**Background**

We move press dies, steel coils and machines between the bays of customers' plants, and we build our own equipment for this work. Many halls have no rails and may not have any laid. Our crews need a battery-powered trackless transfer cart: a low, self-propelled platform that one person drives from beside it, by radio or plug-in pendant.

**Goals**

- Carry 20 t. Loads are up to 5 m long and 1.9 m wide.
- Provide 7 kW of traction power on 48 V, with 2.2 h of driving at that power per charge.
- Recharge within 12 h from a 230 V, 16 A outlet, using the IEC C19 leads our crews carry.
- Reach at least 13 m/min fully loaded, and start on a 2% slope.
- Turn within an outer swept radius of 7.5 m.
- Let crews change wheels and batteries on site from the sides or below. The deck must stay unbroken.

**Constraints**

- Overall size at most 7 m by 2.5 m. Deck surface no higher than 700 mm. Rigid parts clear 30 mm door sills.
- Own weight at most 7 t. The empty cart is lifted by crane, with a spreader that pulls straight up on shackle pins of 35 mm.
- Indoor concrete at 5 to 40 °C, with oil and swarf. Floors are up to 10 mm out of flat under the wheels, and every wheel must keep its grip.
- The cart stops for obstacles ahead of it in both directions. Stop functions meet ISO 13849-1, PL d.
- 40 carts a year, at a build cost below €35,000 each.
- Our works cuts, forms, machines, welds, moulds plastics and paints. Regular suppliers cover forgings, castings in iron, steel and light alloys, extrusions, rubber, gears, springs, heat treatment, plating and electronics.

---

**What the wheels must carry**

I allow 5.9 t for the cart. With 20 t centred, each of four wheels carries 25.9 × 9.81 / 4 = 63.5 kN. A 400 × 200 mm polyurethane tyre is rated at 78 kN, so four are enough. Eight smaller wheels would need load-sharing pivots at both ends.

A 2% slope, an assumed 2.5% rolling resistance and 0.1 m/s² of acceleration need 254 × 0.045 + 2.6 = 14 kN. That is 1,400 N m at each of two driven wheels.

**A low deck that still turns**

| Choice | Taken | Rejected, and why |
|---|---|---|
| Steering | Two wheels on separate swivels, fixed drive axle | Whole-axle turntable: the 7.5 m radius needs about 34° of lock, which moves each wheel 850 × sin 34° = 475 lengthwise, into room that the batteries need |
| Uneven floor | Front axle rocks against side springs | Free rocking axle: lifts a drive wheel, as shown below |
| Drive | Foot-mounted reducer beside a wheel with its own bearings | Wheel on the reducer's 70 mm shaft: 78 kN at least 100 mm out bends it with 230 MPa, reversing at every turn |
| Energy | Lead-acid blocks | Lithium: costs more, and its lower mass gains little on a 5.9 t cart; the run time outweighs both |
| Main beams | 300 deep amidships, 200 over the axles | Straight 200: up to 270 MPa in S235, by the load case below. Straight 300: its underside at 288 hits the rocking beam, whose top is at 360 |

The deck is 6,000 × 2,200 mm at 600 height. Its corners taper over 580 at 21°, which takes about 0.15 m off the swept radius.

**Main beams**

For a centred load, the worst case is 20 t concentrated at mid-wheelbase: 196 × 3.35 / 4 = 164 kN m, or 82 kN m per beam. Webs of 8 and flanges of 12 give 851 cm³, so the stress is 97 MPa from payload. With the load 190 off the middle line, the most that the tyres allow on a flat floor, one beam takes up to 490/600 of it, or 158 MPa. Laser-cut S235 plate suits the sloping underside, and 40 carts a year do not pay for special sections.

**An axle that rocks, but not freely**

Put 5 t at 1,500 forward and 550 aside. On a free pivot the drive axle takes the whole roll moment, 49 × 0.55 / 1.7 = 15.9 kN off the far wheel. That wheel carries only 15.8 kN, so it lifts. Two polyurethane blocks under the main beams therefore resist roll with about 86 kN m per degree. I estimate that the wheel then keeps 6 kN. Steel stops limit rocking to 2°, which is 59 mm between the wheels.

With both tyres at their rating, the beam sees at most 78 × 0.85 = 66 kN m at its pivot. With the boss hole taken out of the webs, its 590 cm³ gives 112 MPa in S355. It turns on an 80 mm pin in bronze bushes.

**Steering at full lock**

The inner wheel turns 52° and the outer about 39°. One tie rod links them, and a cylinder pushes the left fork. Its lever is 337 mm straight ahead but only 121 at full left lock. At full right lock the tie rod has a similar lever, 118, on the inner wheel, so the full locks size the cylinder. Turning loaded wheels on the spot there needs an estimated 34 to 41 kN. The pump's rated power gives 46 kN. Relief gives 16 MPa × 3,436 mm² = 55 kN, for which the linkage is sized. Each arm's eye has 44 × 40 mm of net section, or 31 MPa.

Sealed slewing rings carry the forks and are bolted from below, so the deck needs no hatch.

**Driving and holding**

Each 3.5 kW motor gives 22.3 × 125 × 0.85 = 2,370 N m at the wheel, against 1,400 needed. The reducer is rated at 2,700 N m and the gear coupling at 5,000. At 12 rpm the cart runs at 15.1 m/min. A 40 N m brake on the motor holds 5,000 N m at the wheel, before losses; a 2% slope asks for 510.

Two spherical roller bearings carry each wheel, about 32 kN apiece. Their housings sit in cheeks with jaws open downward. Eight housing bolts, plus eight coupling bolts on a driven wheel, release the whole set.

**Pieces and processes**

| Family | Material | Process and what it asks |
|---|---|---|
| Deck, beams, ribs | Mild steel S235 | Laser-cut, some folded, welded |
| Edge band, skirt posts | Mild steel S235 | Sawn channel; post threads tapped after welding |
| Forks, bolsters, rocking beam | Structural steel S355 | Laser- or flame-cut and sawn; ring seats milled after welding |
| Skirts, cabinet, trays | Mild steel S235 | Laser-cut, folded; 10 mm holes for M8 absorb weld error |
| Wheel cores, 160 a year | Cast steel | Sand cast with 5° draft; rim, faces and bore machined |
| Bearing housings, 320 a year | Ductile iron | Sand cast, turned all over |
| Tyres, side springs | Rubber (polyurethane, 95 Shore A) | Cast on the core; springs sawn from bar |
| Shafts, pins | 42CrMo4 | Turned; shafts also ground |
| Pivot bushes | Phosphor bronze | Turned |
| Battery links, bus bars | Copper | Laser-cut |
| Pole covers, switchgear shroud | PP, PC V0 | Cut from sheet |
| Relay board | FR4 | Circuit board |

Driven and steered wheels share cores, tyres, housings and bearings.

**Batteries reached from the side**

Sixteen 6 V, 200 Ah blocks make 48 V and 400 Ah, in two trays. Each tray slides out 630 mm, which brings the inner row 44 clear of the deck edge. Every terminal can then be reached from above. The cover's screw heads pass 33 under the edge band.

Motors, reducers, brakes, slewing rings, hydraulics, slides, scanners and controls are bought.

**Cables and hoses**

The electrical cabinet is on the left; pump and charger are on the right. All external cabinet cables end at sockets in its back, so the box slides out bare. The lead that links the two batteries and the mains lead cross the beams in welded conduits; the other battery leads pass beneath. End looms follow a bar between the beams. Two hoses run under the beams, then loop to the cylinder, which moves with the rocking axle.

**Assembly and service**

1. Weld the frame upside down, then paint it.
2. Hang the gear motors on shims, raise the wheel sets, and align and bolt the couplings.
3. Raise the complete steered axle, clamp the side springs down, and insert the pivot pin.
4. Slide in cabinet, shelf and batteries; connect power leads and hoses.
5. Fit the skirts that carry scanners, stop buttons and the pendant socket, and connect the signal looms. Then fit the control panel, the other skirts and the lugs.

For a wheel change, the skirt and the sill behind it come off first, and on a driven wheel the coupling guard too.

**Check against the brief**

| Target | Verdict |
|---|---|
| 20 t | Met for a centred load on a flat floor: 63.5 of 78 kN per tyre. On a floor 10 mm out, 63.5 + 8 = 71.5 rests on an estimate, to be tested as below |
| 5 × 1.9 m loads | Met: at 2.5 m from the middle the deck is still 2.14 m wide |
| 48 V, 7 kW | Met: 8 × 6 V in series, 2 × 3.5 kW |
| 2.2 h at full power | Missed: 7 kW at the motor shafts draws 170 A, so 320 Ah lasts 1.9 h, and lead-acid yields less at high current. Lithium packs must replace the blocks, with (170 + 6 for controls + 57 / 10 for steering a tenth of the time) × 2.2 = 400 Ah to draw, ballasted to the same weight for grip; they and their charger cost more. A pack that fits the trays, its cell monitoring and the matching charger have yet to be worked out |
| 12 h recharge | To be tested: 400 Ah / 50 A = 8 h plus the final taper. The C20 inlet takes the C19 leads and draws 14 of 16 A |
| 13 m/min | Met: 15.1 |
| 2% slope | Met by calculation: 1,400 of 2,370 N m |
| 7.5 m swept radius | Met: 6.4 |
| Site service, unbroken deck | Met: trays draw out sideways, and wheels pass under their cheeks with the cart blocked up by just over 400 − 70 = 330; the deck has no hatch |
| 7 × 2.5 m | Met: 6.01 × 2.25 over screw and bolt heads |
| 700 deck height | Met: 600 |
| 30 mm sills | To be tested under load: 50 under the reducers before the tyres squash. Rubber sweepers hang to 15 and bend |
| 7 t | To be tested: 5.9 estimated |
| Crane lift | Met: 40 mm eyes; two lugs sharing the cart see 55 MPa, in S355 |
| 5 to 40 °C, oil and swarf | Missed: the natural-rubber sweepers and the cabinet's EPDM seals swell in oil, and must be nitrile. The closed cabinet's heat at 40 °C has to be worked out, and grip tried on oil: starting on the slope needs 14 / 127 = 0.11 |
| 10 mm floor error | Missed with 5 t at the off-centre place worked out above: the far drive wheel keeps 6 kN, and the floor can shift 8. For 5 t the marked load zone must end short of 550 × (15.8 − 8) / (15.8 − 6) = 438 aside there, if the estimated 6 and 8 hold; heavier loads must stand nearer the middle. To be tested for other loads: 10 mm turns the axle by 0.34°, so the springs alone could shift 86 × 0.34 / 1.7 = 17 kN, which would lift a wheel of the empty cart, at 14.5 kN, and put 81 kN on a loaded tyre rated 78; give in frame and tyres should cut the shift to an estimated 8 kN. If they do not, the side springs must be softer and the load zone narrower |
| Obstacle stop, PL d | Not met yet: a PL d relay, and at each end a safety laser scanner rated PL d, as plain obstacle scanners have no stated performance level. The safety scanners cost more, and their 80 mm square bodies ask for recesses 86 deep. The relay must also check the direction of travel for itself, as the logic controller alone now tells it which scanner to watch. How the relay can read the encoders of both motors, which reach only that controller, has to be worked out; then the full chain needs validation |
| Radio or pendant | Not met yet: receiver, socket and a key switch to choose between them are drawn; the hand-held transmitter and the pendant have yet to be specified |
| €35,000 | Not costed, so suppliers' prices and our hours must be added up before release; shared wheel parts and plain welded plate serve it, lithium packs and safety scanners do not |

Weak spots, of which I accept only the lugs:

- **Off-centre loads.** The centre of a full 20 t must stay within about 190 mm of the middle line, and less toward the ends. A floor 10 mm out takes an estimated 8 of the tyre's spare 14.5 kN, which leaves 190 × 6.5 / 14.5 = 85 mm. At 300 mm, even equal sharing between axles gives 63.5 + 196 × 0.3 / 1.7 / 2 = 81 kN, over the tyre's rating. Crews need a marked load zone, so I have one painted on the deck before the first delivery, with a limit for each weight, set by weighing the wheels with one raised 10 mm.
- **Steering margin.** It is thin at both full locks when standing still, and stays open until the force is measured with the steered tyres at 78 kN. Above 46 kN, the cart needs a stronger power unit.
- **Lugs.** They rise 86 above the deck, so a load wider than the deck needs packing or the lugs removed.
- **Sides.** The scanners do not watch them in turns; the driver must. The operating instructions must say so, and have the path of a turn cleared of people where the load hides it.

Not yet drawn in the model below:

- **Holding up its release:** the relay's check of direction, lithium packs, nitrile sweepers and seals, and the hand-held transmitter and pendant.

design.py (build123d, millimetres) builds the pieces and their assembly, and ends with product, the parts list, where each made piece names the folder of its shop programs. Its other words: bodies: what moves as one, the first standing still; joins: how the copies of a body hold; joints: a tree, each at 0 in the pose drawn; stops: copies that meet at the end of a range; loops: pins that close a linkage; couples: gears, screws, belts and cables; rolls: how it runs on the floor; order: each copy with the way it comes from, and how far; show: about six seconds of the product at work; along: threaded on before the wire is fixed; bends: pressed aside as the other moves; carries: the load of its use; yearly: how many are made in a year; spec: the ratings, loads, sizes and flows of such a product; drives: what moves each axis; tools: tool points with their payload; unit: two parts of one bought reducer or screw; harnesses: wires and cables with their ends, holds and runs, cut to length. Part 1 of 5:

FILE: design.py
"""Battery trackless transfer cart, 20 t. The front is at -x, the control side (left) at -y."""
from math import acos, atan2, cos, degrees, dist, radians, sin, tan

from build123d import *


# Deck and edge band
LENGTH, WIDTH, HEIGHT = 6000, 2200, 600
TAPER_RUN, TAPER_ANGLE = 580, 21
DECK_T, DECK_BEVEL = 12, 6
BAND_H, BAND_D, BAND_T = 150, 45, 8
END_X, SIDE_Y, UNDER_DECK = LENGTH / 2, WIDTH / 2, HEIGHT - DECK_T
KINK_X, END_Y = END_X - TAPER_RUN, SIDE_Y - TAPER_RUN * tan(radians(TAPER_ANGLE))
TAPER_L = TAPER_RUN / cos(radians(TAPER_ANGLE))
KINK_MITRE, CORNER_MITRE = TAPER_ANGLE / 2, (90 - TAPER_ANGLE) / 2
BAND_Z, UNDER_BAND, BAND_Y = UNDER_DECK - BAND_H / 2, UNDER_DECK - BAND_H, SIDE_Y - BAND_D

# Lifting lugs, over the axles
AXLE_X, TRACK_Y = 1675, 850
LUG_W, LUG_T, LUG_Z = 225, 12, 517
LUG_FOOT, LUG_SHOULDER, LUG_EYE_H, LUG_EYE, LUG_NOSE = -65, 56, 127, 40, 42
LUG_BOLTS = [(x, y) for x in (-57, 57) for y in (-34, 34)]

# Skirts
SHEET, SHEET_R, SEAM = 3, 3, 1
SKIRT_LOW, SKIRT_TOP = 111, UNDER_BAND - SEAM
SKIRT_MID, SKIRT_H = (SKIRT_LOW + SKIRT_TOP) / 2, SKIRT_TOP - SKIRT_LOW
SCREW_EDGE, SCREW_RISE, SKIRT_HOLE = 18, 142, 10
SCREW_ROWS = (SKIRT_MID - SCREW_RISE, SKIRT_MID + SCREW_RISE)
CORNER_SEAM, STOP_SEAM, WHEEL_SEAM, LAMP_SEAM, BATTERY_SEAM, BAY_SEAM, END_SEAM = 2370, 2020, 1330, 1040, -50, 350, 445
CORNER_SCREW_Y = 845
STOP_X, STOP_Z, STOP_PLATE, STOP_CUP, STOP_DEPTH = 2240, 320, 90, 62, 18
STOP_SCREWS = [(x, y) for x in (-38, 38) for y in (-38, 38)]
LAMP_X, INLET_X, WINDOW_Z, BEACON_Z, WINDOW = 1215, 163, 254, 333, (64, 56)
PENDANT_X, PENDANT_Z = 296, 332
VENT_Z, FLASH_X, FLASH_Z = 283, 270, 277
RECESS_W, RECESS_LOW, RECESS_H, RECESS_D, RECESS_BACK = 666, 197, 75, 86, 110
SCANNER_Z, SCANNER_SCREWS = 180, [(-20, 32), (20, 32)]
DEVICE_SCREWS, DEVICE_SOCKET = [(-20, -16), (20, -16)], (0, -16)
INLET_AT, INLET_FACE, INLET_BACK, INLET_COVER = (0, 3), 40, 45, 36
INLET_WELL, INLET_RECESS, INLET_PINS = (36, 29, 18), (29, 21, 19), [(-6.5, -4), (6.5, -4), (0, 4)]  # C20 to IEC 60320, behind a well for the C19 plug's grip
POST_W, NARROW_W, POST_D, POST_T, RAIL_W, RAIL_T = 70, 36, 30, 8, 24, 8
SILL_T, SILL_SCREW, SILL_SHIM = 4, 21, 1
SILL_L = STOP_SEAM - WHEEL_SEAM - POST_W - 2 * SILL_SHIM
RAIL_ROWS = (SKIRT_LOW + RAIL_W / 2, UNDER_BAND - RAIL_W / 2)

# Welded frame
BEAM_IN, BEAM_OUT, WEB_T, FLANGE_T, FLANGE_R = 200, 400, 8, 12, 24
BEAM_Y, FLANGE_W, BEAM_END = (BEAM_IN + BEAM_OUT) / 2, BEAM_OUT - BEAM_IN - 2 * WEB_T, END_X - BAND_D
BELLY_Z, BEAM_Z, BELLY_X, BELLY_ANGLE = UNDER_DECK - 300, UNDER_DECK - 200, 800, 15  # the belly runs out gently toward the axles
SLOPE_X = BELLY_X + (BEAM_Z - BELLY_Z) / tan(radians(BELLY_ANGLE))
BELLY = [(-BEAM_END, BEAM_Z), (-SLOPE_X, BEAM_Z), (-BELLY_X, BELLY_Z), (BELLY_X, BELLY_Z), (SLOPE_X, BEAM_Z), (BEAM_END, BEAM_Z)]
CONDUIT_XS, CONDUIT_Z, CONDUIT_D, CONDUIT_T, CONDUIT_L = (60, 200), 430, 48, 3, 2 * BEAM_OUT + 20
OUTRIGGER_XS = (-CORNER_SEAM, -STOP_SEAM, -WHEEL_SEAM, -545, CORNER_SEAM)
CROSS_MEMBER_XS = (*OUTRIGGER_XS, -993, -97, 342, 1048, 1450, 1900)
HOSE_BAR_XS, HOSE_YS, BATTERY_BAR_X, PENDANT_BAR_X, SIGNAL_BAR_X, POWER_BAR_X, TAIL_BAR_X = (-150, -750), (60, 0), 90, 180, 440, 560, 2600
WAY_Z, WAY_W, WAY_H = 470, 240, 85
PLATE, RIB_T, RIB_X = 25, 20, 215
PAD_Y, PAD_Z = 520, BEAM_Z - PLATE
BAR_W, BAR_T, MOTOR_BAR_Y = 20, 5, 120
SIDE_BAR_XS, SIDE_BAR_Z, EARTH_Y = (15, 250), UNDER_BAND + BAND_T, 1010
EARTH_WASHER_T, EARTH_LUG_T = 0.7, 1.2
TRUNK_BAR_L, CROSS_BAR_L, SHORT_BAR_L = 5500, 1900, 800
BAY_T, BAY_R, BAY_FLOOR, BAY_LEDGE, BAY_PLAY = 5, 8, 129, 70, 10
BAY_Y, BAY_BOLT_IN, BAY_BOLT_Y = (BEAM_OUT + BAND_Y) / 2, 34, 210
SWEEPER_X, SWEEPER_W, SWEEPER_T, SWEEPER_Z = 1310, 200, 8, 145
SWEEPER_BOLTS = [(-80, 0), (0, 0), (80, 0)]

# Wheel sets; stations are measured along the axle from the wheel's middle
WHEEL_D, WHEEL_W, TYRE_BORE, HUB_D, RIM_D, WHEEL_WEB, WHEEL_BORE = 400, 200, 350, 160, 300, 30, 100
TYRE_EDGE, RIM_RIB_D, RIM_RIB_W = 8, 354, 40
AXLE_Z = WHEEL_D / 2
BEARING_BORE, BEARING_OD, BEARING_IN, BEARING_OUT = 90, 160, 122, 162  # 22218 to ISO 15
FLOAT = 2  # each way, of the inner bearing; two rings fill this room at the outer one
COLLAR_D, SEAL_OD, SHOULDER_D, AXLE_END, STUB_D, STUB_END, STUB_SEAL_OD = 110, 130, 146, 182, 80, 280, 100
RELIEF_D, RELIEF_W, NUT_D, NUT_H, NUT_SLOT = 87, 4, 120, 16, (10, 4)  # lock nut KM18 to DIN 981
TAB_T, TAB_W, TAB_IN, TAB_OUT, TAB_SLOT, TAB_FLOOR = 1.75, 10, 41.5, 63, 12, 41  # tab washer MB18 and its slot to DIN 5406
CHEEK_IN, CHEEK_OUT, CHEEK_LOW, CHEEK_BORE, CHEEK_LEAD_IN = 110, 110 + PLATE, 70, 185, 6
HOUSING_IN, HOUSING_FLANGE, HOUSING_OUT, HOUSING_D, HOUSING_PCD = 106, 153, 168, 270, 236
COVER_D, COVER_FLANGE, COVER_FLOOR, COVER_OUT, COVER_DOME, COVER_PCD = 200, 180, 185, 196, 150, 180
WHEEL_KEY, STUB_KEY, STUB_KEY_AT = (28, 16, 160, 10), (22, 14, 70, 9), 240  # DIN 6885: width, height, length, depth in the shaft

# Drives
RATIO, REDUCER_Y, OUTPUT_D = 125, 345, 70
REDUCER_FOOT, FOOT_BOLT_Y = (400, 240, 20), 95
REDUCER_FEET = [(x, y) for x in (-178, 178) for y in (-FOOT_BOLT_Y, FOOT_BOLT_Y)]
SHIM_T, FOOT_HOLE, FOOT_WASHER_T, JACK_BLOCK, JACK_GAP = 3, 22, 6, (40, 30, 20), 6  # a reducer is lined up within 3 each way, in height and along the cart
COUPLING_D, COUPLING_T, COUPLING_PCD, COUPLING_HUB, SHAFT_GAP, FITTED_D, FITTED_L = 186, 16, 164, 80, 10, 11, 30
GUARD_W, GUARD_H, GUARD_YS, GUARD_SCREWS = 350, 268, (468, 680), [(x, y) for x in (-194, 194) for y in (481, 506)]
MOTOR_X, MOTOR_L, MOTOR_D, BRAKE_L, ENCODER_L = 260, 360, 180, 70, 40
MOTOR_FLANGE, MOTOR_FLANGE_T, MOTOR_SPIGOT, MOTOR_PCD, MOTOR_SHAFT = 250, 14, 180, 215, 28  # IEC FF215
MOTOR_STUDS, MOTOR_STUD_H, BRAKE_PCD, ENCODER_SCREWS = (230, 290), 108, 140, [(-46, 0), (46, 0)]

# Rocking beam
ROCK, PIVOT_Z, PIVOT_D, BUSH_OD, BUSH_L, BOSS_D, BOSS_L = 2, 265, 80, 95, 70, 130, 200
BOLSTER_X, KEEPER_T, KEEPER_DEPTH, KEEPER_BOLTS = 105, 10, 10, [(-35, 58), (35, 58)]
PIVOT_L, PIVOT_NOSE = 285, 20
JIG_PLAY = 0.2  # of a pin in two bores that a mandrel holds in line for welding
ROCKER_W, ROCKER_LOW, ROCKER_TOP, NECK_IN, NECK_OUT, NECK_R = 140, 170, 360, 420, 590, 35
SPRING, SPRING_SQUEEZE, SPRING_ROOM, SPRING_PEG_D, SPRING_HOLE, SPRING_PEGS = (180, 120, 50), 2, 20, 16, 15.5, [(-45, 0), (45, 0)]
FLOOR_IN, FLOOR_T, FLOOR_TOP = 150, 30, BEAM_Z + SPRING_SQUEEZE - SPRING[2]
ROCK_STOP_L, ROCK_STOP_T = 60, 15
ROCK_STOP_Y = (BEAM_Z - PIVOT_Z - (ROCKER_TOP + ROCK_STOP_T - PIVOT_Z) * cos(radians(ROCK))) / sin(radians(ROCK)) - ROCK_STOP_L / 2
FORK_Z, FORK_FRONT, FORK_REAR, FORK_CROWN, FORK_KNEE, FORK_SINK = 412, 180, 208, 140, 350, 2
FORK_BACK_HALF, FORK_BACK_T, FORK_TAIL_HALF = 118, 12, 66
RING_Z, RING_H, RING_STEP, RING_OD, RING_RACE, RING_ID, OUTER_PCD, INNER_PCD, RING_BOLTS = FORK_Z + PLATE - FORK_SINK, 60, 10, 380, 285, 190, 344, 226, 16
SEAT_Z, SEAT_T, SEAT_R, SEAT_BORE, RING_SINK = RING_Z + RING_H - FORK_SINK, 50, 198, 270, 17
KEY_HOLE = 30

# Steering linkage, sized for the cylinder's 55 kN
INNER_LOCK, OUTER_LOCK, ARM_L, ARM_LEAN, ARM_Z, ARM_T, ARM_HEEL, PEG_D = 52, 39, 340, 12, 115, 40, 215, 40
STOP_LOCK = INNER_LOCK + 1
ARM_TIP = (ARM_L * cos(radians(ARM_LEAN)), ARM_L * sin(radians(ARM_LEAN)))
PIN_D, BALL_D, BALL_W, EYE_W, EYE_D, ROD_THREAD = 40, 53, 28, 24, 94, 39  # rod end SA 40 ES to ISO 12240-4
PIN_HEAD, PIN_FLATS, FLATS_H, EYE_RISE, SPACER_FOOT, NOSE_R = 55, 46, 8, 40, 80, 42
PIN_L = EYE_RISE + BALL_W / 2
TIE_X, TIE_Y, TIE_Z = -AXLE_X + ARM_TIP[0], TRACK_Y - ARM_TIP[1], ARM_Z + ARM_T + EYE_RISE
TIE_W, TIE_H, PLUG_AT, PLUG_D, PLUG_L = 60, 50, 100, 55, 60
TIE_L = 2 * round(TIE_Y - PLUG_AT - PLUG_L)
RAM_X, RAM_Y, RAM_Z, RAM_BORE, RAM_ROD, RAM_STROKE = 240 - AXLE_X, 470, 280, 80, 45, 500
RAM_L, RAM_LUG_Z = dist((RAM_X, RAM_Y), (TIE_X, -TIE_Y)), RAM_Z + BALL_W / 2 + 4
SENSOR, SENSOR_X, SENSOR_Y, SENSOR_SCREWS = (540, 30, 24), 395, 58, [(-282, 0), (282, 0)]

# Battery
CELL_L, CELL_W, CELL_H, POLE_X, POLE_H = 260, 180, 247, 90, 6  # 6 V block, BCI size GC2
CELL_GAP, LINK_W, LINK_T = 1, 25, 3
TRAY_L, TRAY_W, TRAY_H, TRAY_T, TRAY_Y, TRAY_Z, PARTITION_H = 826, 546, 150, 6, 775, 115, 245
STRAP_L, STRAP_T, STRAP_SCREW_Z, COVER_SCREW_XS, COVER_RISE = 740, 6, 130, (-300, 300), 25
CONNECTOR, CONNECTOR_NOSE, SOCKET_SCREWS = (108, 70, 33.3), 34, [(55, -17.5), (55, 17.5)]  # SB350; x runs from the socket's back
MATED_L, CONTACT_Y = 2 * CONNECTOR[0] - CONNECTOR_NOSE, 17.5
FUSE, FUSE_SCREWS = (110, 40, 35), [(-20, 0), (20, 0)]
SOCKET_OUT, SOCKET_Z, FUSE_OUT, LEAD_TIE_XS, LEAD_TIE_Z = -40, 200, -165, (-150, 150), TRAY_H - 12
BATTERY_X, PACK_X, TRAY_FACE = (BATTERY_SEAM - LAMP_SEAM) / 2, TRAY_T + (STRAP_L - TRAY_L) / 2, TRAY_Y + TRAY_W / 2
PARTITION_X, STRAP_TOP, POLE_Z = PACK_X + STRAP_L / 2 + TRAY_T, TRAY_T + CELL_H + STRAP_T, TRAY_T + CELL_H + POLE_H
CELL_XS = [PACK_X + (k - 1.5) * (CELL_W + CELL_GAP) for k in range(4)]
ROW_Y = (CELL_L + CELL_GAP) / 2
STRAP_YS, INNER_POLE = (-ROW_Y, ROW_Y), ROW_Y - POLE_X

# Slides of the battery trays; drawn right out, the inner row of blocks stands 44 clear of the deck's edge
SLIDE_L, SLIDE_H, SLIDE_W, SLIDE_Y, SLIDE_Z, TRAY_DRAW = 630, 80, 30, 728, 60, 630
SLIDE_BOLTS, SLIDE_SCREWS = [(y, 0) for y in (-270, -90, 90, 270)], [(y, 0) for y in (-186, -62, 62, 186)]
WALL_X, WALL_T = TRAY_L / 2 + SLIDE_W + SHIM_T, 12
TRAY_STOP, HANDLE_RISE = (28, 40, 25), 32
HANDLE_Z, LOCK_BOLT_X = SLIDE_Z + SLIDE_H / 2 + 5 + TRAY_STOP[1] / 2, WALL_X - TRAY_STOP[0] / 2

# Cabinet; places are measured from the middle of its underside
CABINET_X, CABINET_Y, CABINET_W, CABINET_H, CABINET_FRONT, CABINET_BACK = (BAY_SEAM + LAMP_SEAM) / 2, -750, 680, 300, -315, 307
PANEL_X, PANEL_W, DOOR_X, DOOR_W, RETURN = -146, 374, 186, 286, 28
HINGE, DOOR_STOP = (DOOR_X + DOOR_W / 2 - 11, CABINET_FRONT + 15), (DOOR_X - DOOR_W / 2 + 20, CABINET_FRONT + RETURN + 3)
DOOR_GAP, BACK_T, MOUNT_T, CLINCH_HOLE = 1.6, 5, 6, 6.4
PANEL_H = CABINET_H - 2 * SHEET - DOOR_GAP
PANEL_AT, DOOR_AT = (PANEL_X, SHEET + PANEL_H / 2), (DOOR_X, CABINET_H / 2)
FRAME_DEPTH, FRAME_T, SEAL_W, SEAL_H, CAM_RAMP, CAM_ANGLE = RETURN + 6, 6, 16, 36, 18, 20
OPENING_H, PANEL_OPENING, DOOR_OPENING = 242, (PANEL_X, 324), (175, 226)  # middle and width
SCREEN_AT, SCREEN, SCREEN_BODY, SCREEN_D = (-153, 185), (170, 122), (156, 108), 34
BUTTON_D, RESET_AT, KEY_AT, PANEL_STOP_AT, AERIAL_AT, LOCK_AT = 22, (-205, 69), (-140, 69), (-75, 69), (-20, 190), (78, 154)
PANEL_SCREWS = [(PANEL_X + x, CABINET_FRONT + 18) for x in (-125, 125)]
LID_SCREW_YS, LID_SCREW_Z, LID_LIP, CLAMP_SCREWS = (-230, 250), CABINET_H - 20, 30, [(-50, 0), (50, 0)]

# Inside the cabinet and on the shelf opposite
GEAR_Z, STUD_Z, BUS_W, BUS_T, FEED_Y, BRANCH_Y, BRANCH_Z, MINUS_Y = SHEET + MOUNT_T, 77, 25, 4, -50, 25, 94, 120
PUMP_FUSE_X, ISOLATOR_X, CONTACTOR_X, STUD_X, FOOT_T, POST_TOP = -70, 100, 235, 35, 5, STUD_Z - GEAR_Z
CONTROLLER_XS, CONTROLLER_Y = (65, 240), 110
B_PLUS, B_MINUS, MOTOR_POSTS, CONTROL_SOCKET = (30, -35), (-30, MINUS_Y - CONTROLLER_Y), [(-30, 70), (30, 70)], (0, -72)
PLUS_Y, KEY_TAB = CONTROLLER_Y + B_PLUS[1], (-45, -68)
BRANCH_X, BRANCH_FEED, BRANCH_POSTS, MINUS_X, MINUS_POSTS = -165, 40, (-40, 0), -160, (-80, -20, 30, 80)
SWITCH_FEET, BLOCK_FEET = [(-25, -36), (25, 36)], [(-20, -30), (20, 30)]
CONTROLLER_FEET = [(x, y) for x in (-35, 35) for y in (-92, 92)]
DIN_X, DIN_Y, DIN_L, DIN_H, DIN_SCREWS = -118, -160, 356, 7.5, [(-135, 0), (135, 0)]
CONVERTER_X, RADIO_X, PLC_X, SAFETY_X, MODULE_H = -262, -194, -91, 17, 70
SHROUD, SHROUD_T, SHROUD_AT, PILLAR_H, PILLARS = (310, 118), 2, (165, -41), 90, [(25, -88), (305, -88), (168, -3), (305, -3)]
BOARD_AT, BOARD, BOARD_T, STANDOFF = (185, -175), (220, 130), 1.6, 14
BOARD_HOLES = [(x, y) for x in (-104, 0, 104) for y in (-59, 59)]
ENTRY_Z, ENTRY_FLANGE, ENTRY_BODY, ENTRY_WINDOW, ENTRY_OUT, ENTRY_IN = 88, (43, 93), (43, 73), (35, 65), 28, 15  # bulkhead housing of size 10 B
ENTRY_SCREWS = [(x, y) for x in (-16, 16) for y in (-41.5, 41.5)]
ENTRIES = {"plus": (-295, "Supply socket-1"), "minus": (-223, "Supply socket-2"), "shelf signals": (-151, "Signal socket-1"),
           "shelf power": (-79, "Shelf socket-1"), "front": (-7, "Signal socket-2"), "left motor": (65, "Motor socket-1"),
           "rear": (152, "Signal socket-3"), "right motor": (240, "Motor socket-2")}
LOOM_BAR_Y, LOOM_BAR_Z = -30, 170
LOOM_XS = {"plus": ENTRIES["plus"][0], "supply": -125, "shelf signals": -228, "front": -58, "rear": -28}
SHELF_Y, SHELF_W, SHELF_D, SHELF_T, PUMP_AT, CHARGER_AT = 745, 610, 600, 4, (-130, 0), (125, 0)
PUMP_FEET = [(x, y) for x in (-100, 100) for y in (-80, 80)]
CHARGER_FEET = [(x, y) for x in (-100, 100) for y in (-215, 215)]

# Holes that hold wide pieces on the mill's table
CLAMP_D, CHEEK_CLAMPS = 6.6, [(x, y) for x in (-120, 120) for y in (-40, 130)]
BOLSTER_CLAMPS, SEAT_CLAMPS = [(-110, 110), (110, 110)], [(-165, 150), (165, 150), (0, 330)]
BRACKET_CLAMPS, ARM_CLAMPS = [(-110, -60), (-110, 50)], [(180, 180), (255, 0)]
FORK_CLAMPS, LUG_CLAMPS = [(x, y) for x in (-140, 140) for y in (-95, 95)], [(245, -55), (265, 25)]

# Fasteners: pitch, clearance hole, and heads as (across, high)
PITCH = {3: 0.5, 4: 0.7, 5: 0.8, 6: 1, 8: 1.25, 10: 1.5, 12: 1.75, 16: 2, 20: 2.5, 24: 3}
CLEAR = {3: 3.2, 4: 4.5, 5: 5.5, 6: 6.6, 8: 9, 12: 13.5, 16: 17.5, 20: 22}
HEX_HEAD = {6: (10, 4), 8: (13, 5.3), 10: (16, 6.4), 12: (18, 7.5), 16: (24, 10), 20: (30, 12.5)}
CAP_HEAD = {3: (5.5, 3), 4: (7, 4), 5: (8.5, 5), 6: (10, 6), 8: (13, 8), 16: (24, 16)}
BUTTON_HEAD = {3: (5.7, 1.65), 4: (7.6, 2.2), 5: (9.5, 2.75), 6: (10.5, 3.3), 8: (14, 4.4)}

PX, NX, PY, NY, PZ, NZ = (1, 0, 0), (-1, 0, 0), (0, 1, 0), (0, -1, 0), (0, 0, 1), (0, 0, -1)
SIDES = (-1, 1)
CUT = Mode.SUBTRACT


# ---------------------------------------------------------------- sketches and features

def outline(points, plane=Plane.XY):
    """A polygon; a third number rounds that corner."""
    with BuildSketch(plane) as sketch:
        with BuildLine():
            Polyline(*[p[:2] for p in points], close=True)
        make_face()
        for x, y, radius in (p for p in points if len(p) == 3):
            fillet(sketch.vertices().sort_by_distance((x, y, 0))[0], radius)
    return sketch.sketch


def both_ways(half):
    """The corners of a symmetric outline, from those of its right half."""
    return half + [(-p[0], *p[1:]) for p in reversed(half)]


def nosed(points, centre, radius):
    """An anticlockwise polygon that closes over a tangent arc round centre."""
    def touch(point, way):
        angle = atan2(point[1] - centre[1], point[0] - centre[0]) + way * acos(radius / dist(point, centre))
        return centre[0] + radius * cos(angle), centre[1] + radius * sin(angle)
    with BuildSketch() as sketch:
        with BuildLine():
            sides = Polyline(touch(points[0], -1), *points, touch(points[-1], 1))
            TangentArc(sides @ 1, sides @ 0, tangent=sides % 1)
        make_face()
    return sketch.sketch


def folded(path, thickness, radius):
    """The corners of a folded sheet's section; the metal lies left of the path."""
    ways = [(Vector(b) - Vector(a)).normalized() for a, b in zip(path, path[1:])]
    near, far = [], []
    for point, before, after in zip(path, ways[:1] + ways, ways + ways[-1:]):
        shift = Vector(0, 0, 1).cross(before + after) * (thickness / (1 + before.dot(after)))
        turn = before.cross(after).Z
        radii = [(), ()] if abs(turn) < 1e-9 else [(radius + thickness,), (radius,)][::1 if turn > 0 else -1]
        near.append((*point, *radii[0]))
        far.append((point[0] + shift.X, point[1] + shift.Y, *radii[1]))
    return near + far[::-1]


def trough(width, height, thickness):
    """The corners of a folded U, open upward."""
    return folded([(-width / 2, height), (-width / 2, 0), (width / 2, 0), (width / 2, height)], thickness, thickness)


def turned(points):
    """A half section from (diameter, z); a third number chamfers that corner."""
    corners = [Vector(p[0] / 2, p[1]) for p in points]
    section = []
    for k, (point, corner) in enumerate(zip(points, corners)):
        neighbours = corners[k - 1], corners[(k + 1) % len(corners)]
        section += [corner + (n - corner).normalized() * point[2] for n in neighbours] if len(point) == 3 else [corner]
    return outline([(p.X, p.Y) for p in section], Plane.XZ)


def circle_of(pcd, count, start=0):
    return [(pcd / 2 * cos(radians(start + 360 * k / count)), pcd / 2 * sin(radians(start + 360 * k / count))) for k in range(count)]


def shifted(points, x, y):
    return [(px + x, py + y) for px, py in points]


def holes(points, diameter):
    """Through holes along z."""
    with Locations(*points):
        Hole(diameter / 2)


def rod(start, way, diameter, length, mode=Mode.ADD):
    with Locations(Plane(start, z_dir=way)):
        Cylinder(diameter / 2, length, align=(Align.CENTER, Align.CENTER, Align.MIN), mode=mode)


def slab(size, z0, z1, centre=(0, 0), radius=0, mode=Mode.ADD):
    """A rectangular pad or pocket between two heights."""
    with BuildSketch(Plane.XY.offset(z0)) as sketch:
        with Locations(centre):
            RectangleRounded(*size, radius) if radius else Rectangle(*size)
    extrude(sketch.sketch, z1 - z0, mode=mode)


def hexagon(across, z0, z1, centre=(0, 0), mode=Mode.ADD):
    with BuildSketch(Plane.XY.offset(z0)) as sketch:
        with Locations(centre):
            RegularPolygon(across / 2, 6, major_radius=False)
    extrude(sketch.sketch, z1 - z0, mode=mode)


def key_seat(key, diameter, z):
    width, _, length, depth = key
    with BuildSketch(Plane((diameter / 2 - depth, 0, z), x_dir=PZ, z_dir=PX)) as sketch:
        SlotOverall(length, width)
    extrude(sketch.sketch, 2 * depth, mode=CUT)


def terminal(x, y, z0, z1, stud=False):
    """An M8 terminal post: tapped for a bus bar, or with a stud and nut for a cable lug."""
    rod((x, y, z0), PZ, 18, z1 - z0)
    if stud:
        rod((x, y, z1), PZ, 8, 13)
        hexagon(13, z1 + 4, z1 + 10, (x, y))
    else:
        rod((x, y, z1), NZ, 8, 16, CUT)


HOUSING_BOLTS, COVER_BOLTS = circle_of(HOUSING_PCD, 6)[:4], circle_of(COVER_PCD, 6)
OUTER_BOLTS = circle_of(OUTER_PCD, RING_BOLTS, 180 / RING_BOLTS)
INNER_BOLTS = [(x, y) for x, y in circle_of(INNER_PCD, 18, 10) if abs(y) < CHEEK_IN - 20]  # two arcs of six, where a socket fits between the cheeks
MOTOR_BOLTS, BRAKE_BOLTS, WHEEL_CLAMPS = circle_of(MOTOR_PCD, 4, 45), circle_of(BRAKE_PCD, 3, 30), circle_of((HUB_D + RIM_D) / 2, 6)
COUPLING_BOLTS = circle_of(COUPLING_PCD, 8)


def bay_bolts(width, middle_y):
    """Where a tray of this width is bolted to the ledges of its bay."""
    return [(s * (width / 2 - BAY_BOLT_IN), (BAY_Y if middle_y > 0 else -BAY_Y) - middle_y + e * BAY_BOLT_Y) for s in SIDES for e in SIDES]


GEAR_SCREWS = [*(p for x in (ISOLATOR_X, CONTACTOR_X) for p in shifted(SWITCH_FEET, x, FEED_Y)), *shifted(BLOCK_FEET, PUMP_FUSE_X, PLUS_Y),
               *shifted(BLOCK_FEET, BRANCH_X, BRANCH_Y), *shifted(BLOCK_FEET, MINUS_X, MINUS_Y),
               *(p for x in CONTROLLER_XS for p in shifted(CONTROLLER_FEET, x, CONTROLLER_Y))]
SHELF_BOLTS = shifted(PUMP_FEET, *PUMP_AT) + shifted(CHARGER_FEET, *CHARGER_AT)


# ---------------------------------------------------------------- deck, band and lugs

DECK_PLAN = both_ways([(KINK_X, -SIDE_Y), (END_X, -END_Y), (END_X, END_Y), (KINK_X, SIDE_Y)])


def make_deck():
    with BuildPart() as part:
        extrude(outline(DECK_PLAN), DECK_T)
        chamfer(part.edges().group_by(Axis.Z)[-1], DECK_BEVEL)
    return part.part


def band(length, start_mitre, end_mitre, bolts=()):
    """A channel with its back outward and mitred ends."""
    with BuildPart() as part:
        plan = [(-length / 2, 0), (length / 2, 0), (length / 2 - BAND_D * tan(radians(end_mitre)), BAND_D),
                (-length / 2 + BAND_D * tan(radians(start_mitre)), BAND_D)]
        extrude(outline(plan, Plane.XZ), BAND_H / 2, both=True)
        slab((length, BAND_H - 2 * BAND_T), BAND_T, BAND_D, mode=CUT)
        if bolts:
            holes(bolts, CLEAR[20])
    return part.part


BAND_BOLTS = [p for end in SIDES for p in shifted(LUG_BOLTS, end * AXLE_X, LUG_Z - BAND_Z)]


def make_side_band():
    return band(2 * KINK_X, KINK_MITRE, KINK_MITRE, BAND_BOLTS)


def make_taper_band():
    return band(TAPER_L, KINK_MITRE, CORNER_MITRE)


def make_end_band():
    return band(2 * END_Y, CORNER_MITRE, CORNER_MITRE)


def make_lifting_lug():
    with BuildPart() as part:
        half = LUG_W / 2
        extrude(nosed([(-half, LUG_SHOULDER), (-half, LUG_FOOT), (half, LUG_FOOT), (half, LUG_SHOULDER)], (0, LUG_EYE_H), LUG_NOSE), LUG_T)
        holes([(0, LUG_EYE_H)], LUG_EYE)
        holes(LUG_BOLTS, CLEAR[20])
    return part.part


def make_lug_backing():
    with BuildPart() as part:
        slab((200, 120), 0, PLATE, radius=10)
        holes(LUG_BOLTS, 20)
    return part.part


# ---------------------------------------------------------------- welded frame

def flat_bar(length, width, thickness, tapped=(), thread=8):
    with BuildPart() as part:
        slab((length, width), 0, thickness)
        if tapped:
            holes(tapped, thread)
    return part.part


def tongue(edge):
    """The upper corners of a plate's end, which reaches into the band."""
    tip, low, high = edge + BAND_D - BAND_T, UNDER_BAND + BAND_T + 2, UNDER_DECK - BAND_T - 2
    return [(edge, low), (tip, low), (tip, high), (edge, high), (edge, UNDER_DECK)]


def make_beam_web():
    with BuildPart() as part:
        underside = folded(BELLY, FLANGE_T, FLANGE_R)[:len(BELLY)]
        extrude(outline(underside + both_ways(tongue(BEAM_END))), WEB_T)
        holes([(x, CONDUIT_Z) for x in CONDUIT_XS], CONDUIT_D + 0.4)
    return part.part


def make_beam_top_flange():
    return flat_bar(2 * BEAM_END, FLANGE_W, FLANGE_T)


def make_beam_bottom_flange():
    with BuildPart() as part:
        extrude(outline(folded(shifted(BELLY, 0, -BELLY_Z), FLANGE_T, FLANGE_R), Plane.XZ), FLANGE_W / 2, both=True)
    return part.part


def make_beam_diaphragm():
    with BuildPart() as part:
        slab((FLANGE_W, UNDER_DECK - BEAM_Z - 2 * FLANGE_T), 0, WEB_T)
        holes([(0, 0)], 20)  # vents the box
    return part.part


def cable_way(thickness):
    slab((WAY_W, WAY_H), 0, thickness, (0, WAY_Z + WAY_H / 2), 25, CUT)


def make_cross_member():
    with BuildPart() as part:
        extrude(outline(both_ways([(BEAM_IN, BEAM_Z), (BEAM_IN, UNDER_DECK)])), FLANGE_T)
        cable_way(FLANGE_T)
    return part.part


def make_outrigger():
    with BuildPart() as part:
        span = BAND_Y - BEAM_OUT
        extrude(outline(folded([(0, 0), (0, -BAND_H), (45, -BAND_H)], WEB_T, 12), Plane.XZ), span, dir=PY)
        slab((WEB_T, BAND_D - BAND_T), 35 - BAND_H, -BAND_T - 2, (WEB_T / 2, span + (BAND_D - BAND_T) / 2))  # tongue into the band
    return part.part


def make_bay_wall():
    """A deck rib whose ledge carries the cabinet or the shelf."""
    with BuildPart() as part:
        path = [(-BAY_T, UNDER_DECK - BAY_FLOOR), (-BAY_T, -BAY_T), (BAY_LEDGE, -BAY_T)]
        extrude(outline(folded(path, BAY_T, BAY_R), Plane.XZ), (BAND_Y - BEAM_OUT) / 2, both=True)
        with BuildSketch(Plane.YZ):
            with Locations((0, 195)):
                RectangleRounded(520, 290, 40)
        extrude(amount=-BAY_T, mode=CUT)
        holes([(BAY_PLAY + BAY_BOLT_IN, s * BAY_BOLT_Y) for s in SIDES], CLEAR[8])
    return part.part


def make_battery_wall():
    """A deck rib that carries a slide of a battery tray; the notches leave no pocket for gas under the deck."""
    with BuildPart() as part:
        low, middle = TRAY_Z + 15, (BEAM_OUT + TRAY_FACE) / 2
        extrude(outline([(BEAM_OUT, low, 10), (TRAY_FACE, low, 10), (TRAY_FACE, UNDER_DECK), (BEAM_OUT, UNDER_DECK)]), WALL_T)
        slab((560, 240), 0, WALL_T, (middle, 370), 40, CUT)
        holes([(middle + y, UNDER_DECK) for y in (-200, 0, 200)], 60)
        holes(shifted(SLIDE_BOLTS, SLIDE_Y, TRAY_Z + SLIDE_Z), CLEAR[8])
    return part.part


def make_tray_stop():
    """The tray's handle is bolted to its front."""
    return flat_bar(*TRAY_STOP, [(0, 0)], 12)


def make_drive_rib():
    with BuildPart() as part:
        extrude(outline([(BEAM_OUT, BEAM_Z), (PAD_Y + 10, BEAM_Z), (690, 240), (1010, 240), (BAND_Y, 400), *tongue(BAND_Y), (BEAM_OUT, UNDER_DECK)]), RIB_T)
    return part.part


def cheek_jaw(width):
    """The round-topped slot in a cheek, with a lead-in at its mouth."""
    half, mouth = width / 2, CHEEK_LOW - AXLE_Z
    lip = CHEEK_BORE / 2 + CHEEK_LEAD_IN
    return nosed([(-half, mouth + lip - half), (-lip, mouth), (lip, mouth), (half, mouth + lip - half)], (0, 0), half)


def cheek(corners):
    """Rests on a bearing housing's spigot; the wheel set comes in from below with both housings on. Each pair is welded on a mandrel."""
    with BuildPart() as part:
        extrude(outline(shifted(corners, 0, -AXLE_Z)), PLATE)
        extrude(cheek_jaw(CHEEK_BORE), PLATE, mode=CUT)
        holes(HOUSING_BOLTS, 16)
        holes(CHEEK_CLAMPS, CLAMP_D)
    return part.part


def make_drive_cheek():
    return cheek(both_ways([(125, CHEEK_LOW), (RIB_X, 250), (RIB_X, UNDER_DECK)]))


PAD_BOLTS = [p for side in SIDES for p in shifted(REDUCER_FEET, 0, side * REDUCER_Y)]


def make_drive_pad():
    with BuildPart() as part:
        slab((2 * (RIB_X + RIB_T), 2 * PAD_Y), 0, PLATE)
        holes(PAD_BOLTS, 16)
        holes([(x, side * y) for x, y in GUARD_SCREWS for side in SIDES], 8)
    return part.part


def make_jack_block():
    """Its screw pushes a reducer into line with its wheel, and then holds it there."""
    return flat_bar(*JACK_BLOCK, [(0, 0)], 12)


def make_coupling_guard():
    with BuildPart() as part:
        path = both_ways([(-GUARD_W / 2 - 34, -SHEET), (-GUARD_W / 2, -SHEET), (-GUARD_W / 2, -GUARD_H)])
        extrude(outline(folded(path, SHEET, SHEET_R), Plane.XZ.offset(-GUARD_YS[0])), GUARD_YS[1] - GUARD_YS[0], dir=PY)
        holes(GUARD_SCREWS, CLEAR[8])
    return part.part


def make_bolster():
    with BuildPart() as part:
        extrude(outline(both_ways([(80, PIVOT_Z - 90), (130, BEAM_Z - 55), (BEAM_Y, BEAM_Z - 25), (BEAM_Y, BEAM_Z), (BEAM_IN, BEAM_Z),
                                   (BEAM_IN, UNDER_DECK)])), PLATE)
        cable_way(PLATE)
        holes([(0, PIVOT_Z)], PIVOT_D + JIG_PLAY)
        holes(shifted(KEEPER_BOLTS, 0, PIVOT_Z), 12)
        holes(shifted(BOLSTER_CLAMPS, 0, PIVOT_Z), CLAMP_D)
    return part.part


def make_conduit():
    with BuildPart() as part:
        Cylinder(CONDUIT_D / 2, CONDUIT_L)
        holes([(0, 0)], CONDUIT_D - 2 * CONDUIT_T)
    return part.part


def make_trunk_bar():
    return flat_bar(TRUNK_BAR_L, BAR_W, BAR_T)


def make_cross_bar():
    return flat_bar(CROSS_BAR_L, BAR_W, BAR_T)


def make_short_bar():
    return flat_bar(SHORT_BAR_L, BAR_W, BAR_T)


def make_side_bar():
    """Carries the cables from a conduit outward; its hole takes the earth screw."""
    with BuildPart() as part:
        extrude(outline(folded([(BEAM_OUT, 70), (BEAM_OUT, 0), (BAND_Y + 30, 0)], WEB_T, 12), Plane.XZ), RAIL_W / 2, both=True)
        holes([(EARTH_Y, 0)], 6)
    return part.part


def post(width, columns, sill=False):
    """A channel that the skirts are screwed to; its x is the height above the floor."""
    with BuildPart() as part:
        height, middle = UNDER_BAND - SKIRT_LOW, ((UNDER_BAND + SKIRT_LOW) / 2, 0)
        slab((height, width), 0, POST_D, middle)
        slab((height, width - 2 * POST_T), POST_T, POST_D, middle, mode=CUT)
        holes([(row, column) for column in columns for row in SCREW_ROWS], 8)
        if sill:
            rod((RAIL_ROWS[0], -width / 2, SILL_SCREW), PY, 6, width, CUT)
    return part.part


def make_seam_post():
    return post(POST_W, (-SCREW_EDGE, SCREW_EDGE))


def make_wheel_post():
    return post(POST_W, (-SCREW_EDGE, SCREW_EDGE), sill=True)


def make_sill():
    """Screwed between two posts with shims to suit, so that the bearing bolts can be reached."""
    with BuildPart() as part:
        extrude(outline(trough(SILL_L, POST_D, SILL_T), Plane.XZ), RAIL_W / 2, both=True)
        holes([(0, 0)], CLEAR[8])
        rod((WHEEL_SEAM - AXLE_X, 0, SILL_SCREW), PX, CLEAR[6], STOP_SEAM - WHEEL_SEAM, CUT)
    return part.part


def make_narrow_post():
    return post(NARROW_W, (0,))


def make_wheel_rail():
    return flat_bar(STOP_SEAM - WHEEL_SEAM - POST_W, RAIL_W, RAIL_T, [(0, 0)])


def make_end_rail():
    return flat_bar(2 * END_SEAM - POST_W, RAIL_W, RAIL_T, [(0, 0)])


def hanger(window_z, socket=DEVICE_SOCKET, bore=20):
    """Hangs from the band and holds a lamp or socket behind its window."""
    with BuildPart() as part:
        extrude(outline(both_ways([(70, -45, 8), (70, UNDER_BAND + BAND_T - window_z)])), SHEET)
        holes([socket], bore)
        holes(DEVICE_SCREWS, CLEAR[4])
    return part.part


def make_side_hanger():
    return hanger(WINDOW_Z)


def make_inlet_hanger():
    return hanger(WINDOW_Z, INLET_AT, INLET_COVER + 1)


def make_end_hanger():
    return hanger(BEACON_Z)


def make_sweeper_bracket():
    with BuildPart() as part:
        path = [(AXLE_X - RIB_X - RIB_T - SWEEPER_X, 125), (0, 125), (0, -25)]
        extrude(outline(folded(path, BAY_T, BAY_R), Plane.XZ), SWEEPER_W / 2, both=True)
        for y, z in SWEEPER_BOLTS:
            rod((0, y, z), PX, CLEAR[8], BAY_T, CUT)
    return part.part


def make_sweeper_strip():
    with BuildPart() as part:
        slab((SWEEPER_W, 40), 0, SHEET, radius=4)
        holes(SWEEPER_BOLTS, CLEAR[8])
    return part.part


# ---------------------------------------------------------------- skirts and sweepers

def make_sweeper_blade():
    with BuildPart() as part:
        extrude(outline(both_ways([(SWEEPER_W / 2, 15 - SWEEPER_Z, 60), (SWEEPER_W / 2, 25)])), SWEEPER_T)
        holes(SWEEPER_BOLTS, CLEAR[8])
    return part.part


def skirt_blank(width):
    """A skirt from seam to seam, with its four corner screws."""
    slab((width - SEAM, SKIRT_H), 0, SHEET, (0, SKIRT_MID), 2)
    holes([(s * (width / 2 - SCREW_EDGE), z) for s in SIDES for z in SCREW_ROWS], SKIRT_HOLE)


def make_stop_skirt():
    with BuildPart() as part:
        skirt_blank(CORNER_SEAM - STOP_SEAM)
        centre = (STOP_X - (CORNER_SEAM + STOP_SEAM) / 2, STOP_Z)
        slab((STOP_CUP + 1, STOP_CUP + 1), 0, SHEET, centre, 4, CUT)
        holes(shifted(STOP_SCREWS, *centre), 3)
    return part.part


def make_wheel_skirt():
    with BuildPart() as part:
        skirt_blank(STOP_SEAM - WHEEL_SEAM)
        holes([(0, z) for z in RAIL_ROWS], SKIRT_HOLE)
        with BuildSketch(Plane((0, VENT_Z, 0))):  # wheel-shaped vent, cut right through
            for inner, outer, start, sweep in ((57, 73, 275, 85), (94, 100, 273, 41), (94, 100, 319, 46)):
                with BuildLine():
                    arcs = [CenterArc((0, 0), radius, start, sweep) for radius in (inner, outer)]
                    Line(arcs[0] @ 0, arcs[1] @ 0)
                    Line(arcs[0] @ 1, arcs[1] @ 1)
                make_face()
            Polygon((38, 60), (111, 60), (111, 34), (99, 22), (103, 18), (117, 32), (117, 66), (38, 66), align=None)
            mirror(about=Plane.YZ)
            Circle(21)
            with Locations((0, 53)):
                Rectangle(60, 26)
        extrude(amount=SHEET, both=True, mode=CUT)
    return part.part


def make_lamp_skirt():
    with BuildPart() as part:
        skirt_blank(WHEEL_SEAM - LAMP_SEAM)
        slab(WINDOW, 0, SHEET, (LAMP_X - (WHEEL_SEAM + LAMP_SEAM) / 2, WINDOW_Z), 5, CUT)
    return part.part


def make_battery_skirt():
    with BuildPart() as part:
        skirt_blank(BATTERY_SEAM + LAMP_SEAM)
        flash = [(9, 45), (-27, -6), (1, -6), (-9, -45), (27, 6), (-1, 6)]  # vents the battery bay
        for side in SIDES:
            extrude(outline(shifted(flash, side * FLASH_X, FLASH_Z)), SHEET, mode=CUT)
    return part.part


def make_inlet_skirt():
    with BuildPart() as part:
        skirt_blank(BAY_SEAM - BATTERY_SEAM)
        middle = (BAY_SEAM + BATTERY_SEAM) / 2
        slab(WINDOW, 0, SHEET, (INLET_X - middle, WINDOW_Z), 5, CUT)
        holes([(PENDANT_X - middle, PENDANT_Z)], 16.3)
    return part.part


def make_blank_skirt():
    with BuildPart() as part:
        skirt_blank(BAY_SEAM - BATTERY_SEAM)
    return part.part


def make_service_skirt():  # slots cool the charger and the pump
    with BuildPart() as part:
        skirt_blank(LAMP_SEAM - BAY_SEAM)
        with BuildSketch(Plane((0, SKIRT_MID, 0))):
            with GridLocations(150, 24, 3, 4):
                SlotOverall(120, 8)
        extrude(amount=SHEET, mode=CUT)
    return part.part


CORNER = (TAPER_RUN, SIDE_Y - END_Y)
CORNER_COLUMNS = [((CORNER_SEAM + SCREW_EDGE - KINK_X, 0), PY),  # place of each pair of screws, and the way inward
                  ((CORNER[0] / 2, CORNER[1] / 2), (-sin(radians(TAPER_ANGLE)), cos(radians(TAPER_ANGLE)), 0)),
                  ((TAPER_RUN, SIDE_Y - CORNER_SCREW_Y), NX), ((TAPER_RUN, SIDE_Y - END_SEAM - SCREW_EDGE), NX)]


def make_corner_skirt():
    """Wraps from the side over the taper to the end; its origin is the kink, at half height."""
    with BuildPart() as part:
        path = [(CORNER_SEAM + SEAM / 2 - KINK_X, 0), (0, 0), CORNER, (TAPER_RUN, SIDE_Y - END_SEAM - SEAM / 2)]
        extrude(outline(folded(path, SHEET, SHEET_R)), SKIRT_H / 2, both=True)
        for point, way in CORNER_COLUMNS:
            for z in (-SCREW_RISE, SCREW_RISE):
                rod((*point, z), way, SKIRT_HOLE, SHEET, CUT)
    return part.part


def make_end_skirt():
    with BuildPart() as part:
        skirt_blank(2 * END_SEAM)
        holes([(0, RAIL_ROWS[1])], SKIRT_HOLE)
        slab(WINDOW, 0, SHEET, (0, BEACON_Z), 5, CUT)
        slab((RECESS_W, RECESS_H), 0, SHEET, (0, RECESS_LOW + RECESS_H / 2), mode=CUT)
    return part.part


def make_recess_wall():
    """The shallow V behind the scanner."""
    with BuildPart() as part:
        path = both_ways([(-RECESS_W / 2, SHEET), (-RECESS_BACK / 2, RECESS_D)])
        extrude(outline(folded(path, SHEET, SHEET_R), Plane.XZ), RECESS_H, dir=PY)
        holes(shifted(SCANNER_SCREWS, 0, SCANNER_Z - RECESS_LOW), CLEAR[4])
    return part.part


RECESS_PLAN = both_ways([(RECESS_W / 2 + 6, SHEET), (RECESS_W / 2 + 6, 12), (RECESS_BACK / 2, RECESS_D + 10)])


def make_recess_roof():
    with BuildPart() as part:
        extrude(outline(RECESS_PLAN), SHEET)
    return part.part


def make_recess_floor():
    with BuildPart() as part:
        extrude(outline(RECESS_PLAN), SHEET)
        slab((82, 2 * RECESS_D), 0, SHEET, mode=CUT)  # the scanner's base stands in this notch
    return part.part


# ---------------------------------------------------------------- wheel sets

RIM = [(TYRE_BORE, -WHEEL_W / 2), (TYRE_BORE, -RIM_RIB_W / 2), (RIM_RIB_D, -RIM_RIB_W / 2),
       (RIM_RIB_D, RIM_RIB_W / 2), (TYRE_BORE, RIM_RIB_W / 2), (TYRE_BORE, WHEEL_W / 2)]


def make_tyre():
    """Polyurethane of 95 Shore A, cast and cured on the blasted and primed core, whose rib keys it sideways; rated 78 kN at this size."""
    with BuildPart() as part:
        revolve(turned([*RIM[::-1], (WHEEL_D, -WHEEL_W / 2, TYRE_EDGE), (WHEEL_D, WHEEL_W / 2, TYRE_EDGE)]), Axis.Z)
    return part.part


def wheel_dish(side, top=WHEEL_W / 2 + 10):
    """The cast hollow between hub and rim, with 5 degrees of draft."""
    def wall(z):
        return (WHEEL_W / 2 - z) * tan(radians(5))
    floor = WHEEL_WEB / 2
    return outline([(HUB_D / 2 + wall(top), side * top), (HUB_D / 2 + wall(floor), side * floor, 15),
                    (RIM_D / 2 - wall(floor), side * floor, 15), (RIM_D / 2 - wall(top), side * top)], Plane.XZ)


KEYWAY_TO = WHEEL_BORE / 2 + 6.4  # DIN 6885


def make_wheel_core():
    with BuildPart() as part:
        half = WHEEL_W / 2
        revolve(turned([(WHEEL_BORE, -half, 1), *RIM, (WHEEL_BORE, half, 1)]), Axis.Z)
        for side in SIDES:
            revolve(wheel_dish(side), Axis.Z, mode=CUT)
        slab((KEYWAY_TO, WHEEL_KEY[0]), -half, half, (KEYWAY_TO / 2, 0), mode=CUT)
        holes(WHEEL_CLAMPS, CLAMP_D)
    return part.part


JOURNAL_D, WHEEL_SEAT, COUPLING_SEAT = BEARING_BORE + 0.025, WHEEL_BORE - 0.03, STUB_D + 0.09  # m6, a sliding fit, and a shrink fit that carries 8 kN m


def journal(side):
    """Bearing seat, relief and M90 x 2 thread of one end of an axle, from the inside outward; the relief lies under the bearing, clear of the tab washer."""
    seat_end, thread_start = side * (BEARING_OUT - RELIEF_W), side * BEARING_OUT
    return [(JOURNAL_D, seat_end), (RELIEF_D, seat_end), (RELIEF_D, thread_start), (BEARING_BORE, thread_start), (BEARING_BORE, side * AXLE_END, 1.5)]


def tab_slots():
    """A slot through each thread, for the washer's inner tab."""
    with BuildSketch(Plane((TAB_FLOOR, 0, 0), x_dir=PZ, z_dir=PX)) as sketch:
        with GridLocations(BEARING_OUT + AXLE_END, 0, 2, 1):
            SlotCenterToCenter(AXLE_END - BEARING_OUT, TAB_SLOT)
    extrude(sketch.sketch, TAB_SLOT, mode=CUT)


AXLE_BODY = [(0, -AXLE_END), *journal(-1)[::-1], (JOURNAL_D, 1 - WHEEL_W / 2), (WHEEL_SEAT, 1 - WHEEL_W / 2, 1),
             (WHEEL_SEAT, WHEEL_W / 2), (COLLAR_D, WHEEL_W / 2), (COLLAR_D, BEARING_IN, 1), (JOURNAL_D, BEARING_IN), *journal(1)]
AXLE_SECTION = [*AXLE_BODY, (0, AXLE_END)]

SHAFT_SECTION = [*AXLE_BODY, (COUPLING_SEAT, AXLE_END), (COUPLING_SEAT, STUB_END, 1), (0, STUB_END)]


def make_steered_axle():
    with BuildPart() as part:
        revolve(turned(AXLE_SECTION), Axis.Z)
        tab_slots()
        key_seat(WHEEL_KEY, WHEEL_BORE, 0)
    return part.part


def make_drive_shaft():
    with BuildPart() as part:
        revolve(turned(SHAFT_SECTION), Axis.Z)
        tab_slots()
        key_seat(WHEEL_KEY, WHEEL_BORE, 0)
        key_seat(STUB_KEY, STUB_D, STUB_KEY_AT)
    return part.part


def ring(bore, outside, z0, z1, edge=0.5):
    with BuildPart() as part:
        revolve(turned([(bore, z0, edge), (outside, z0, edge), (outside, z1, edge), (bore, z1, edge)]), Axis.Z)
    return part.part


def make_axle_spacer():
    """When the shaft is pressed out of a worn wheel, it pushes the outer bearing off by its inner ring; the other bearing and the coupling stay on."""
    return ring(BEARING_BORE + 0.1, COLLAR_D, WHEEL_W / 2, BEARING_IN, 1)


COVER_THREAD_L = 16


def make_bearing_housing():
    with BuildPart() as part:
        spigot, shoulder = CHEEK_BORE - 0.15, BEARING_IN - FLOAT
        revolve(turned([(SEAL_OD, HOUSING_IN), (spigot, HOUSING_IN, 1), (spigot, CHEEK_OUT), (HOUSING_D, CHEEK_OUT, 1), (HOUSING_D, HOUSING_FLANGE, 1),
                        (COVER_D, HOUSING_FLANGE), (COVER_D, HOUSING_OUT, 0.5), (BEARING_OD, HOUSING_OUT, 1), (BEARING_OD, shoulder),
                        (SHOULDER_D, shoulder), (SHOULDER_D, shoulder - 1), (SEAL_OD, shoulder - 1, 1)]), Axis.Z)
        for x, y in COVER_BOLTS:
            rod((x, y, HOUSING_OUT), NZ, 8, COVER_THREAD_L, CUT)
            rod((x, y, HOUSING_OUT), NZ, 6.8, COVER_THREAD_L + 4, CUT)
        holes(HOUSING_BOLTS, CLEAR[16])
    return part.part


def bearing_cover(seal_seat):
    with BuildPart() as part:
        spigot, nose = BEARING_OD - 0.1, BEARING_OUT + FLOAT + 0.1
        revolve(turned([(seal_seat, COVER_FLOOR), (SEAL_OD, COVER_FLOOR), (SEAL_OD, HOUSING_OUT), (SHOULDER_D, HOUSING_OUT), (SHOULDER_D, nose),
                        (spigot, nose, 0.5), (spigot, HOUSING_OUT), (COVER_D, HOUSING_OUT, 0.5), (COVER_D, COVER_FLANGE, 1), (COVER_DOME, COVER_FLANGE),
                        (COVER_DOME, COVER_OUT, 2), (seal_seat, COVER_OUT, 0.5) if seal_seat else (0, COVER_OUT)]), Axis.Z)
        for x, y in COVER_BOLTS:
            rod((x, y, COVER_FLANGE), NZ, CLEAR[8], COVER_FLANGE - HOUSING_OUT, CUT)
    return part.part


def make_blind_cover():
    return bearing_cover(0)


def make_through_cover():
    return bearing_cover(STUB_SEAL_OD)


# ---------------------------------------------------------------- rocking beam, forks and linkage

def make_rocker_web():
    with BuildPart() as part:
        extrude(outline(both_ways([(NECK_OUT, ROCKER_LOW), (NECK_OUT, SEAT_Z), (NECK_IN, SEAT_Z), (NECK_IN, ROCKER_TOP, NECK_R)])), RIB_T)
        holes([(0, PIVOT_Z)], BOSS_D + 0.4)
    return part.part


def make_rocker_sole():
    return flat_bar(2 * NECK_OUT, ROCKER_W, RIB_T)


def make_rocker_top():
    return flat_bar(2 * (BEAM_Y - SPRING_ROOM) - SPRING[0], ROCKER_W, RIB_T)


def make_spring_floor():
    """Laps under the top plate and closes the rocking beam's box below a side spring."""
    with BuildPart() as part:
        slab((NECK_IN + RIB_T - FLOOR_IN, ROCKER_W), 0, FLOOR_T, ((NECK_IN + RIB_T + FLOOR_IN) / 2 - BEAM_Y, 0))
        holes(SPRING_PEGS, SPRING_PEG_D)
    return part.part


def make_side_spring():
    """A polyurethane block of about 27 kN/mm, at its free height. The pair holds the deck level over the steered axle with 86 kN m a degree."""
    with BuildPart() as part:
        slab(SPRING[:2], 0, SPRING[2])
        holes(SPRING_PEGS, SPRING_HOLE)
    return part.part


def make_rocker_stop():
    """Stands on a web, and meets the box beam when the side spring is squeezed by a quarter."""
    return flat_bar(ROCK_STOP_L, RIB_T, ROCK_STOP_T)


def make_rocker_end():
    return flat_bar(SEAT_Z - ROCKER_LOW - RIB_T, ROCKER_W, RIB_T)


def make_rocker_neck():
    return flat_bar(SEAT_Z - FLOOR_TOP, ROCKER_W, RIB_T)


def make_pivot_boss():
    return ring(BUSH_OD, BOSS_D, -BOSS_L / 2, BOSS_L / 2, 1)


def make_pivot_bush():
    with BuildPart() as part:
        bore, seat, flange = PIVOT_D + 0.15, BUSH_OD + 0.09, BOLSTER_X - BOSS_L / 2 - 0.4  # the bore closes by 0.1 when pressed in
        revolve(turned([(bore, -BUSH_L, 1), (seat, -BUSH_L, 1), (seat, 0), (120, 0), (120, flange, 0.5), (bore, flange, 1)]), Axis.Z)
    return part.part


NIPPLE_THREAD_L, GREASE_AT = 12, 126
PIVOT_SECTION = [(0, 0), (PIVOT_D - 0.08, 0, 1), (PIVOT_D - 0.08, PIVOT_L, 3), (0, PIVOT_L)]


def make_pivot_pin():
    with BuildPart() as part:
        revolve(turned(PIVOT_SECTION), Axis.Z)
        slab((PIVOT_D, 2 * KEEPER_DEPTH), PIVOT_NOSE - KEEPER_T - 0.2, PIVOT_NOSE + 0.2, (0, PIVOT_D / 2), mode=CUT)
        rod((0, 0, 0), PZ, 16, NIPPLE_THREAD_L, CUT)  # grease nipple, and its passage to the room between the bushes
        rod((0, 0, 0), PZ, 14.5, GREASE_AT + 6, CUT)
        rod((0, 0, GREASE_AT), NY, 5, PIVOT_D / 2, CUT)
    return part.part


def make_keeper_plate():
    with BuildPart() as part:
        extrude(outline(both_ways([(58, PIVOT_D / 2 - KEEPER_DEPTH + 0.2, 4), (58, 80, 4)])), KEEPER_T)
        holes(KEEPER_BOLTS, CLEAR[12])
    return part.part


SEAT_PILOT = RING_OD + 0.4


def make_ring_seat():
    with BuildPart() as part:
        root, tail = TRACK_Y - NECK_OUT, TRACK_Y - NECK_IN
        extrude(nosed(both_ways([(SEAT_R, root), (110, tail)]), (0, 0), SEAT_R), SEAT_T)
        rod((0, 0, 0), PZ, SEAT_PILOT, FORK_SINK, CUT)  # a flat seat that centres the slewing ring
        holes([(0, 0)], SEAT_BORE)
        holes(SEAT_CLAMPS, CLAMP_D)
        holes(OUTER_BOLTS, 16)
    return part.part


def make_ram_bracket():
    with BuildPart() as part:
        root = -AXLE_X + ROCKER_W / 2 + RIB_T - RAM_X
        extrude(nosed([(root, NECK_OUT - RAM_Y - 10), (root, -140)], (0, 0), NOSE_R), ARM_T)
        holes(BRACKET_CLAMPS, CLAMP_D)
        holes([(0, 0)], PIN_D)
    return part.part


def make_steering_stop():
    with BuildPart() as part:
        rod((0, 0, 0), PZ, PEG_D, ROCKER_LOW - ARM_Z)
    return part.part


RING_PILOT = RING_RACE - 1.6
